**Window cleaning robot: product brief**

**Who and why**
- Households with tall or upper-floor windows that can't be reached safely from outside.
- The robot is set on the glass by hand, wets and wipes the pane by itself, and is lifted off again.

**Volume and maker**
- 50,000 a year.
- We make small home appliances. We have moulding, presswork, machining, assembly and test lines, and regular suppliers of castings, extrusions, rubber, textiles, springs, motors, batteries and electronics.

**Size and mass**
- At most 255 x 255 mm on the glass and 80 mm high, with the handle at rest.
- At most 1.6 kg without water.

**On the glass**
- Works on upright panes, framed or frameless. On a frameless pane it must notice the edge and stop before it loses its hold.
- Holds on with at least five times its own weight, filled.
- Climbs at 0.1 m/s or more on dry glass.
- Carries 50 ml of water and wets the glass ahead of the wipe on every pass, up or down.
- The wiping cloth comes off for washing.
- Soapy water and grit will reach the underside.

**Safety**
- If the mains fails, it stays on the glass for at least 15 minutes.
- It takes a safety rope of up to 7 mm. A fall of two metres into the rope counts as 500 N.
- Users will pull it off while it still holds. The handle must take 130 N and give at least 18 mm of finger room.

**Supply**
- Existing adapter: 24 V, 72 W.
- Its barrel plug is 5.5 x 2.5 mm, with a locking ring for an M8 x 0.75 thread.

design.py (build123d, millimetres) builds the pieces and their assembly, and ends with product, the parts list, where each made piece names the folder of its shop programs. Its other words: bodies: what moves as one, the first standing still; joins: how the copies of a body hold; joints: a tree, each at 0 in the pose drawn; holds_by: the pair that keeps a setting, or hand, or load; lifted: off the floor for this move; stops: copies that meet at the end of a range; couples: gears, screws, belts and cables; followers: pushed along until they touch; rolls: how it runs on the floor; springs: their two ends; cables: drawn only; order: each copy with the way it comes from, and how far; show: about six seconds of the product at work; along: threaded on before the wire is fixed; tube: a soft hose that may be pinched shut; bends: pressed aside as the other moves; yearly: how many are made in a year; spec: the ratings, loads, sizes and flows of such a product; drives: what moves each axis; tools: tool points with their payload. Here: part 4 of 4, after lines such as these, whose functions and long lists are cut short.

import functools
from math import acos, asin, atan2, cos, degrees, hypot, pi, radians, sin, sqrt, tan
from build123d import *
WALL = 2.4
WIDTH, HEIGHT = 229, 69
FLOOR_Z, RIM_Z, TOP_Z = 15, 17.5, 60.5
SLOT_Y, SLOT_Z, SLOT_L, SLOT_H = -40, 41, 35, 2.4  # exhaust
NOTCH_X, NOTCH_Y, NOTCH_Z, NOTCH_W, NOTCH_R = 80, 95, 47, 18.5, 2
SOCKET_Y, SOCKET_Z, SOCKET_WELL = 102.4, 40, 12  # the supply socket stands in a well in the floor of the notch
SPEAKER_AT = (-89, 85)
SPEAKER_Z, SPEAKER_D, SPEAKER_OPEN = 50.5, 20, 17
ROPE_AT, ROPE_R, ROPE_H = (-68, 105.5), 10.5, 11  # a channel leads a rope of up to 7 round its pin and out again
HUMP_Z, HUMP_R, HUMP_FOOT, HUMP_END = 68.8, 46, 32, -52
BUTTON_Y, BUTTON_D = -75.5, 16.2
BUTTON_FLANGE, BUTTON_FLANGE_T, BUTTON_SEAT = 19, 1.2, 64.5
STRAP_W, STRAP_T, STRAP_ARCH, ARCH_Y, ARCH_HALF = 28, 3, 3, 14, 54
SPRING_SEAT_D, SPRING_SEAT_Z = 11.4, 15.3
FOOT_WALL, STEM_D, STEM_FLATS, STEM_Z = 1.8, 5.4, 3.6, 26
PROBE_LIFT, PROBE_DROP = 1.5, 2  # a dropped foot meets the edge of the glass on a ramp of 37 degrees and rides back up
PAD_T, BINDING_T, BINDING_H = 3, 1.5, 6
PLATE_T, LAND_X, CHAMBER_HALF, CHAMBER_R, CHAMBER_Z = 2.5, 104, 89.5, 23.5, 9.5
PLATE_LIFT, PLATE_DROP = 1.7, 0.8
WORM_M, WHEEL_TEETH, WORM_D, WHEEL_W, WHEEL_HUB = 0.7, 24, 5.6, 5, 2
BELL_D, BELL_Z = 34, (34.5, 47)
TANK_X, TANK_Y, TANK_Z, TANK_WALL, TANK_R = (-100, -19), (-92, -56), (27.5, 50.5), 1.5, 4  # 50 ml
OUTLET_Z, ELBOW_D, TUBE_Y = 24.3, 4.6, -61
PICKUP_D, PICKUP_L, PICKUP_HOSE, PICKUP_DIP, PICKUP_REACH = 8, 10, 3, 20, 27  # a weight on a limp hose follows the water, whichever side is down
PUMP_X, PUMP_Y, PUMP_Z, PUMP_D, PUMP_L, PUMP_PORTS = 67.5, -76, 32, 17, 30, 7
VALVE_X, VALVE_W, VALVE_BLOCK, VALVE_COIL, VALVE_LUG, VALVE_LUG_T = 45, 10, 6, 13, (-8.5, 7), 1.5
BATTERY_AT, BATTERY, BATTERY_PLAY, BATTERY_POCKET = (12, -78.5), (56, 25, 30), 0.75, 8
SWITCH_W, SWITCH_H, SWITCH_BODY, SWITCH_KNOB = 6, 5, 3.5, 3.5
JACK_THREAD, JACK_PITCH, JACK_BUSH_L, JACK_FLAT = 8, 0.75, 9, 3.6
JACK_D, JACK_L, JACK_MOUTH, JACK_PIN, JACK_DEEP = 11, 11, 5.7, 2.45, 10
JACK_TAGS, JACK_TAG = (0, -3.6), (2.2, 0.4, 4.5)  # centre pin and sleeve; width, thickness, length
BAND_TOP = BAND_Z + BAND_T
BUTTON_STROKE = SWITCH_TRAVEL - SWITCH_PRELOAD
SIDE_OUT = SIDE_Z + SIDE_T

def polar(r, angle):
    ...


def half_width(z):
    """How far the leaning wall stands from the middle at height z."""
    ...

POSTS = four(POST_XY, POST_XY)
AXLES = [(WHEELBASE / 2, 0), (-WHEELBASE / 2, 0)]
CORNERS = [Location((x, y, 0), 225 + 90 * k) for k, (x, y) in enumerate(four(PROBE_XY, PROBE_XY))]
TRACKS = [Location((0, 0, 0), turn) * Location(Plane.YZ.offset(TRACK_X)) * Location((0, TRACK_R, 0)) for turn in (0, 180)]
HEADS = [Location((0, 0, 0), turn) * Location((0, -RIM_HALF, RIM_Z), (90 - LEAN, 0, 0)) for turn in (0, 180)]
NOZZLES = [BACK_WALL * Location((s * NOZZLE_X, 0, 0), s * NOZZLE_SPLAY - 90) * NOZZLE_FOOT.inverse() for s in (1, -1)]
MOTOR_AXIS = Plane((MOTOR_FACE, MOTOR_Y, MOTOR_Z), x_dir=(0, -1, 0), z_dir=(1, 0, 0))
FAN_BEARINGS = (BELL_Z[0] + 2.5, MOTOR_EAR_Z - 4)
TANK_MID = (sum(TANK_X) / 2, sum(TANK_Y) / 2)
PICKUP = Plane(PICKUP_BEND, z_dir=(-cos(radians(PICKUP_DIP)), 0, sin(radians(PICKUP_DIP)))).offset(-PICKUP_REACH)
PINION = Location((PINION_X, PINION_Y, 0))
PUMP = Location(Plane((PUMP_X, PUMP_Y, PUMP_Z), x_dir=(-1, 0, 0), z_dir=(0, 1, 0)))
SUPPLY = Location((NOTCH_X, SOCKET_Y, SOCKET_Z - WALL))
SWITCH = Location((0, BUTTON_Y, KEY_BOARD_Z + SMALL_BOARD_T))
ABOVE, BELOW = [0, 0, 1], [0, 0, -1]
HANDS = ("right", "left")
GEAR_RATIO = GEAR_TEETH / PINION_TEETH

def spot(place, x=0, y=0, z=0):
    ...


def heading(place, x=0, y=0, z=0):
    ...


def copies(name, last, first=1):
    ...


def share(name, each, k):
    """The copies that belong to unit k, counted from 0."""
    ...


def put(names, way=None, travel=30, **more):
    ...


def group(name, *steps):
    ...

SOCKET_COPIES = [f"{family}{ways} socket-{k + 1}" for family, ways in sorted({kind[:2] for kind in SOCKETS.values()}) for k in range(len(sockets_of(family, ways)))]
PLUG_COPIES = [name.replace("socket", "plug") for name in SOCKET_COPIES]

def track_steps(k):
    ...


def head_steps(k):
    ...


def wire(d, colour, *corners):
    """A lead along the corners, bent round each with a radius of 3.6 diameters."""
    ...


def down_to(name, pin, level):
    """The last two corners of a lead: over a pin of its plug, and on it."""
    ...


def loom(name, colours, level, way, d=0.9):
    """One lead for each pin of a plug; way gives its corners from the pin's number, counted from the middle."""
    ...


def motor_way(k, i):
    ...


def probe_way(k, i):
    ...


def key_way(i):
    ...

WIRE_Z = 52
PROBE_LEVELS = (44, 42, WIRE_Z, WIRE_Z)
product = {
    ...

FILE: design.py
    "joins": [
        ["Tank vent-1", "Tank-1", "glue"], ["Window-1", "Band-1", "glue"], ["Speaker-1", "Shell-1", "glue"], ["Battery cushion-1", "Battery-1", "glue"], ["Battery liner-1", "Battery-1", "glue"],
        ["Switch-1", "Key board-1", "solder"],
        *[[seam, layer, "sew"] for seam in copies("Stitching", 2) for layer in copies("Strap", 2)],
        *[[seal, "Chassis-1", "glue"] for seal in ("Sensor seal-1", *copies("Track seal", 2))],  # self-adhesive foam
        *[[tape, "Pad plate-1", "glue"] for tape in copies("Hook tape", 4)],
        *[["Pad-1", tape, "glue"] for tape in copies("Hook tape", 4)],  # the hooks hold the pad's loop side
        *[[binding, "Pad-1", "sew"] for binding in copies("Pad binding", 4)],
        *[[f"Optical switch-{n}", f"Probe board-{n}", "solder"] for n in range(1, 5)],
        # Axles and bushes are also caught between shoulders at both ends
        *[[name, f"Track carrier-{k + 1}", "press"] for k in range(2) for name in share("Axle", 2, k) + share("Pinion bush", 2, k)],
        *[[name, f"{pulley}-{k + 1}", "press"] for k in range(2) for i, pulley in enumerate(("Drive pulley", "Idler pulley")) for name in share("Pulley bush", 2, 2 * k + i)],
        *[[f"Worm-{n}", f"{name}-{n}", "press"] for n in (1, 2) for name in ("Track motor rotor", "Worm bearing inner ring")],
        *[[f"Track belt-{n}", f"Belt cord-{n}", "overmould"] for n in (1, 2)],
        ["Impeller shroud-1", "Impeller-1", "weld"], ["Tank base-1", "Tank-1", "weld"],  # by ultrasound, like the spray caps and the flanges
        *[[f"Pulley flange-{2 * k + i + 1}", f"{pulley}-{k + 1}", "weld"] for k in range(2) for i, pulley in enumerate(("Drive pulley", "Idler pulley"))],
        # Soft pieces are pushed in or on by hand and come off again, the filler plug at each filling
        ["Filler plug-1", "Filler grommet-1", "press"], ["Filler grommet-1", "Shell-1", "press"], ["Filler grommet-1", "Tank-1", "press"], ["Chamber seal-1", "Chassis-1", "press"],
        *[["Pick-up hose-1", end, "press"] for end in ("Tank base-1", "Pick-up-1")], ["Pump-1", "Pump cradle-1", "press"], ["Pump cradle-1", "Chassis-1", "press"],
        *[[f"{hose} tube-1", end, "press"] for hose, ends in (("Suction", ("Tank base-1", "Pump-1")), ("Pressure", ("Pump-1", "Valve-1")), ("Front", ("Valve-1", "Spray cap-1")), ("Rear", ("Valve-1", "Spray cap-2"))) for end in ends],
        *[[f"Spray cap-{n}", f"Spray head-{n}", "weld"] for n in (1, 2)],
        *[[f"Nozzle-{n}", f"Spray head-{(n + 1) // 2}", "glue"] for n in range(1, 5)],
        *[[f"Swirl insert-{n}", f"Nozzle-{n}", "glue"] for n in range(1, 5)],
        *[[name, "Main board-1", "solder"] for name in SOCKET_COPIES],
        *[[plugged, name, "press"] for plugged, name in zip(PLUG_COPIES, SOCKET_COPIES)],  # plugs click in and pull out
    ],
    "joints": [
        {"name": "fan", "type": "hinge", "on": "frame", "moves": "impeller", "at": [0, 0, FAN_BEARINGS[0]], "axis": ABOVE},
        *[joint for track, hand in zip(TRACKS, HANDS) for joint in (
            {"name": f"{hand} track", "type": "hinge", "on": "frame", "moves": f"{hand} drive pulley", "at": spot(track, *AXLES[0]), "axis": [1, 0, 0]},
            {"name": f"{hand} idler", "type": "hinge", "on": "frame", "moves": f"{hand} idler pulley", "at": spot(track, *AXLES[1]), "axis": [1, 0, 0]},
            {"name": f"{hand} pinion", "type": "hinge", "on": "frame", "moves": f"{hand} pinion", "at": spot(track * PINION, z=SIDE_OUT), "axis": [1, 0, 0]},
            {"name": f"{hand} motor", "type": "hinge", "on": "frame", "moves": f"{hand} worm", "at": spot(track * Location(MOTOR_AXIS)), "axis": [0, 1, 0]})],
        {"name": "plate", "type": "slide", "on": "frame", "moves": "pad plate", "at": [0, 0, FLOOR_Z], "axis": ABOVE, "range": [-PLATE_DROP, PLATE_LIFT], "lifted": True},
        *[{"name": f"probe {k + 1}", "type": "slide", "on": "frame", "moves": f"probe {k + 1}", "at": spot(corner, z=FLOOR_Z), "axis": ABOVE, "range": [-PROBE_DROP, PROBE_LIFT], "lifted": True} for k, corner in enumerate(CORNERS)],
        {"name": "button", "type": "slide", "on": "frame", "moves": "button", "at": [0, BUTTON_Y, BUTTON_SEAT], "axis": ABOVE, "range": [-BUTTON_STROKE, 0], "holds_by": ["Button-1", "Switch knob-1"]},  # the switch's own spring pushes it back up
        {"name": "switch", "type": "slide", "on": "frame", "moves": "knob", "at": spot(SWITCH, z=SWITCH_BODY), "axis": ABOVE, "range": [-BUTTON_STROKE, 0]},
    ],
    "stops": [
        {"joint": "plate", "at": -PLATE_DROP, "between": ["Post washer-1", "Pad plate-1"]}, {"joint": "plate", "at": PLATE_LIFT, "between": ["Pad plate-1", "Chassis-1"]},
        *[{"joint": f"probe {n}", "at": end, "between": [f"{name}-{n}", f"Probe sleeve-{n}"]} for n in range(1, 5) for end, name in ((-PROBE_DROP, "Probe flag"), (PROBE_LIFT, "Probe foot"))],
        {"joint": "switch", "at": -BUTTON_STROKE, "between": ["Switch knob-1", "Switch-1"]}, {"joint": "button", "at": 0, "between": ["Button-1", "Band-1"]},
    ],
    "bends": [["Chamber seal-1", "Pad plate-1"]],
    "followers": [{"joint": "switch", "between": ["Switch knob-1", "Button-1"], "toward": 1}],
    "couples": [couple for n, hand in enumerate(HANDS, 1) for couple in (
        {"follows": f"{hand} idler", "drive": f"{hand} track", "between": [f"Idler pulley-{n}", f"Drive pulley-{n}"], "belt": f"Track belt-{n}"},
        {"follows": f"{hand} pinion", "drive": f"{hand} track", "ratio": -GEAR_RATIO, "between": [f"Pinion shaft-{n}", f"Drive pulley-{n}"]},
        {"follows": f"{hand} motor", "drive": f"{hand} pinion", "ratio": WHEEL_TEETH, "between": [f"Worm-{n}", f"Worm wheel-{n}"]})],
    "springs": [
        *[{"copy": f"Plate spring-{k + 1}", "from": ["pad plate", [x, y, CHAMBER_Z]], "to": ["frame", [x, y, FLOOR_Z]]} for k, (x, y) in enumerate(POSTS)],
        *[{"copy": f"Probe spring-{k + 1}", "from": [f"probe {k + 1}", spot(corner, z=FOOT_WALL)], "to": ["frame", spot(corner, z=SPRING_SEAT_Z)]} for k, corner in enumerate(CORNERS)],
    ],
    # It rolls on the belts round these pulleys, and on upright glass as well as level
    "rolls": {"along": [0, -1, 0], "wheels": [[f"{hand} {joint}", f"{pulley} pulley-{n}"] for n, hand in enumerate(HANDS, 1) for joint, pulley in (("track", "Drive"), ("idler", "Idler"))]},
    #   The greased worm doesn't lock for certain, so at a standstill the H-bridge brakes the motor
    # Grip: 2800 Pa press with 113 N, counted to the middle of the pad. Of these 104 N, inside the seal's lip, act on the chassis; springs, lip and probes take 12 and the belts 92.
    # Fan: 10 mN m at 22000 rpm. It can keep that speed down to 13.2 V; on battery the controller eases it to 20000 rpm, which holds 2300 Pa
    "drives": [
        *[{"joint": f"{hand} track", "by": [f"Track motor-{n}", f"Track motor rotor-{n}"], "rated": 0.42, "peak": 0.73, "speed": 430} for n, hand in enumerate(HANDS, 1)],
        {"joint": "fan", "by": ["Fan stator-1", "Fan rotor-1"], "rated": 0.017, "peak": 0.022, "speed": 22000 * 6},
    ],
    "tools": [{"on": "Tank-1", "at": [*TANK_MID, sum(TANK_Z) / 2], "payload_kg": 0.05}],
    # Rails
    #   24 V, 3 A from the adapter: supply socket, VH2 lead, 5 A fuse and diode to VBUS. Fan 1.3 A, tracks 0.84 A and the 3.3 V rail 0.15 A make 2.3 A, and 2.85 A with both
    #     tracks at their limit; above 2.9 A the controller slows the tracks. The charger, 16.8 V and 0.28 A at most, works only while the fan stands still
    #   14.8 V, 650 mAh from the battery: VH4 lead with the thermistor, 5 A fuse, transistor and diode to VBUS; the controller keeps the transistor on
    #     while the fan runs, so the fan runs on if the adapter fails, and the stored robot draws next to nothing. A divider behind the transistor
    #     measures the pack: the robot starts only on the adapter and with a charged pack, the lamps show the charge, and the speaker warns of a low one
    #   3.3 V, 2 A from the step-down converter on VBUS: controller with radio, gyroscope, sensors, speaker, pump and valve
    # Loads and inputs
    #   fan motor, 3.9 A in a phase at its rated torque, 4.9 A peak, 1100 Hz: three-phase bridge for 8 A on VBUS, commutated without sensors by a controller of its own; three leads to a VH3 plug, out through the left window of the fan cover
    #   track motors, 0.42 A, 0.7 A peak: one H-bridge each on VBUS, red and black leads; their Hall encoders: four leads; one PH6 plug each
    #   pump, 0.4 A, PH2; valve, 0.25 A, XH2, which sends the water to the leading head; speaker, 0.1 A, ZH2: one low-side transistor with a diode each on 3.3 V
    #   four edge probes: three leads each, PH3; button, two lamps and infrared receiver: six leads, ZH6
    #   pressure sensor and gyroscope: on the main board. A long press on the button stops all three drivers
    "cables": [
        *[wire(1.5, colour, spot(SUPPLY, -1.1, y, -JACK_L - 3), spot(SUPPLY, -19, y, -JACK_L - 3), (NOTCH_X - 19, SOCKET_Y + y - 12, WIRE_Z + 2), *down_to("supply", pin, WIRE_Z + 2))
          for colour, y, pin in zip(("red", "black"), JACK_TAGS, (1, 2))],
        *[wire(1.4, colour, (x - 6, BATTERY_AT[1] + BATTERY[1] / 2, 45), (x - 6, x - 55, 45), (x - 57, x - 30, WIRE_Z), (x - 57, 62 - x, WIRE_Z + 2), *down_to("battery", pin, WIRE_Z + 2))
          for colour, x, pin in (("red", -2.4, 1), ("white", -0.8, 2), ("grey", 0.8, 3), ("black", 2.4, 4))],
        *[wire(1.3, colour, (-BELL_D / 2 - 1, y, 48.5), (y - 46.5, y, 48.5), (y - 46.5, 28 - y, 48.5), (-28, 42 - y, 48.5), *down_to("fan", pin, 48.5)) for colour, y, pin in (("blue", -1.5, 1), ("yellow", 0, 2), ("white", 1.5, 3))],
        *[lead for k, hand in enumerate(HANDS) for lead in loom(f"{hand} motor", ("red", "black", "green", "orange", "yellow", "white"), WIRE_Z - 2, lambda i: motor_way(k, i), 1)],
        *[wire(1.1, colour, spot(PUMP, x, PUMP_D / 2 + 2, 2 - PUMP_L), (PUMP_X - x, PUMP_Y + 2 - PUMP_L, WIRE_Z), (PUMP_X - x, 60 - x, WIRE_Z), *down_to("pump", pin, WIRE_Z)) for colour, x, pin in (("red", 1, 1), ("black", -1, 2))],
        *[wire(1, colour, (VALVE_X + x, TUBE_Y + VALVE_W / 2, WIRE_Z - 4), (VALVE_X + x, 62 + x, WIRE_Z - 4), *down_to("valve", pin, WIRE_Z - 4)) for colour, x, pin in (("red", -0.6, 1), ("black", 0.6, 2))],
        *[wire(1, colour, (SPEAKER_AT[0] + x, SPEAKER_AT[1] - 7.1, SPEAKER_Z - 3), (SPEAKER_AT[0] + x, 58 + x, SPEAKER_Z - 3), (-58 - x, 58 + x, SPEAKER_Z - 3), *down_to("speaker", pin, SPEAKER_Z - 3)) for colour, x, pin in (("red", 1, 1), ("black", -1, 2))],
        *loom("keys", ("orange", "black", "white", "red", "yellow", "blue"), WIRE_Z + 2, key_way),
        *[lead for k in range(4) for lead in loom(f"probe {k + 1}", ("yellow", "black", "red"), PROBE_LEVELS[k], lambda i: probe_way(k, i))],
    ],
    "order": [
        put("Chassis-1"), put("Rope pin-1", ABOVE),
        put(copies("Probe sleeve", 4), BELOW), put(copies("Sleeve screw", 8), BELOW),
        *[step for n in range(1, 5) for step in (group(f"probe board {n}", put(f"Probe board-{n}"), put(f"Optical switch-{n}", ABOVE)), put(f"@probe board {n}", ABOVE))],
        put(copies("Probe board screw", 4), ABOVE), put(copies("Probe spring", 4), BELOW), put(copies("Probe foot", 4), BELOW, 40), put(copies("Probe flag", 4), ABOVE), put(copies("Flag screw", 4), ABOVE),
        group("impeller", put("Impeller-1"), put("Impeller shroud-1", BELOW)),
        group("fan", put("Fan bracket-1"), put(["Fan stator-1", "Fan rotor-1", *copies("Fan bearing", 2)], ABOVE, 40), put(copies("Stator screw", 3), ABOVE), put("@impeller", BELOW), put("Impeller nut-1", BELOW)),
        put("Fan ring-1", ABOVE), put("@fan", ABOVE), put("Fan cover-1", ABOVE), put(copies("Fan screw", 4), ABOVE),
        *track_steps(0), *track_steps(1),
        put(copies("Track seal", 2), ABOVE), put("@right track", ABOVE, 60), put("@left track", ABOVE, 60), put(copies("Sill screw", 12), ABOVE, 40),
        group("main board", put("Main board-1"), put(SOCKET_COPIES, ABOVE)),
        put("Sensor seal-1", ABOVE), put("@main board", ABOVE, 40), put(copies("Main board screw", 5), ABOVE, 40),
        group("pump", put("Pump cradle-1"), put("Pump-1", [0, 1, 0], 40)), put("@pump", ABOVE, 40),
        group("pick-up", put("Pick-up hose-1"), put("Pick-up-1", heading(Location(PICKUP), z=-1))),
        group("tank", put("Tank base-1"), put("@pick-up", ABOVE), put("Tank-1", ABOVE), put("Tank vent-1", ABOVE), put("Suction tube-1", [1, 0, 0])), put("@tank", ABOVE, 40), put(copies("Tank screw", 2), ABOVE, 40),
        head_steps(0), head_steps(1), put("@spray head 1", ABOVE, 40), put("@spray head 2", ABOVE, 40),
        put("Valve-1", ABOVE), put("Valve screw-1", ABOVE), put(["Pressure tube-1", "Front tube-1", "Rear tube-1"], ABOVE),
        group("battery", put("Battery-1"), put("Battery liner-1", BELOW), put("Battery cushion-1", ABOVE)), put("@battery", ABOVE, 40), put(PLUG_COPIES, ABOVE),  # those of supply, speaker and keys go in later, with the shell tipped open
        group("key board", put("Key board-1"), put(["Switch-1", "Switch knob-1"], ABOVE)),
        group("strap", put("Strap-1"), put("Strap core-1", ABOVE), put("Strap-2", ABOVE), put(copies("Stitching", 2), in_place="threaded")),
        group("band", put("Band-1"), put("Window-1", ABOVE), put("Button-1", BELOW), put("@key board", BELOW), put(copies("Key board screw", 2), BELOW),
              put("@strap", [0, *polar(1, 55)], turn={"at": [0, HUMP_END - 0.6, BAND_TOP + STRAP_T / 2], "axis": [1, 0, 0], "angle": 55}), put("Strap anchor-1", ABOVE), put(copies("Strap sleeve", 4), BELOW)),
        group("shell", put("Shell-1"), put("@band", ABOVE), put(copies("Strap screw", 4), BELOW, 50), put("Speaker-1", BELOW, 40), put(["Supply socket-1", "Socket contacts-1"], BELOW, 40), put("Socket nut-1", ABOVE)),
        put("@shell", ABOVE, 60), put(copies("Shell screw", 8), BELOW, 50), put("Filler grommet-1", [-1, 0, 0]), put("Filler plug-1", [-1, 0, 0]),
        put("Chamber seal-1", BELOW), put(copies("Plate spring", 4), BELOW),
        group("pad plate", put("Pad plate-1"), put(copies("Hook tape", 4), BELOW)), put("@pad plate", BELOW), put(copies("Post washer", 4), BELOW), put(copies("Post screw", 4), BELOW),
        group("pad", put("Pad-1"), put(copies("Pad binding", 4), ABOVE)), put("@pad", BELOW),
    ],
    "show": [
        {"move": {"button": -BUTTON_STROKE}, "seconds": 0.3}, {"move": {"button": 0, "fan": 720}, "seconds": 0.6},
        {"move": {"roll": 220, "fan": 3600}, "seconds": 2.2, "steady": True},
        {"move": {"probe 3": -PROBE_DROP, "probe 4": -PROBE_DROP, "fan": 4320}, "seconds": 0.5, "steady": True},
        {"move": {"probe 3": 0, "probe 4": 0, "plate": PLATE_LIFT, "fan": 5040}, "seconds": 0.5, "steady": True},
        {"move": {"roll": 0, "plate": 0, "fan": 7920}, "seconds": 2.2, "steady": True},
    ],
    "spec": {
        "size": [WIDTH, WIDTH, HEIGHT], "grams": 1400, "volts": 24, "watts": 72, "mates": [["Supply socket-1", f"M{JACK_THREAD}x{JACK_PITCH}"]],
        "loads": [  # a fall of two metres into the rope; the robot pulled off the glass with its fan running
            {"on": "Rope pin-1", "newtons": 500, "way": [0, 1, 0], "at": [*ROPE_AT, RIM_Z + ROPE_H / 2]},
            {"on": "Strap-1", "newtons": 130, "way": ABOVE, "at": [0, ARCH_Y, BAND_TOP + STRAP_ARCH]},
        ],
        "flows": [
            {"of": "air", "bar": 0.028, "in": [0, 0, PAD_T], "out": [round(half_width(SLOT_Z) - WALL, 1), SLOT_Y, SLOT_Z], "bore": 2},
            {"of": "water", "bar": 2, "in": spot(Location(PICKUP), z=1 - PICKUP_L), "out": spot(HEADS[0] * NOZZLES[0], z=2), "bore": 1},
        ],
    },
}
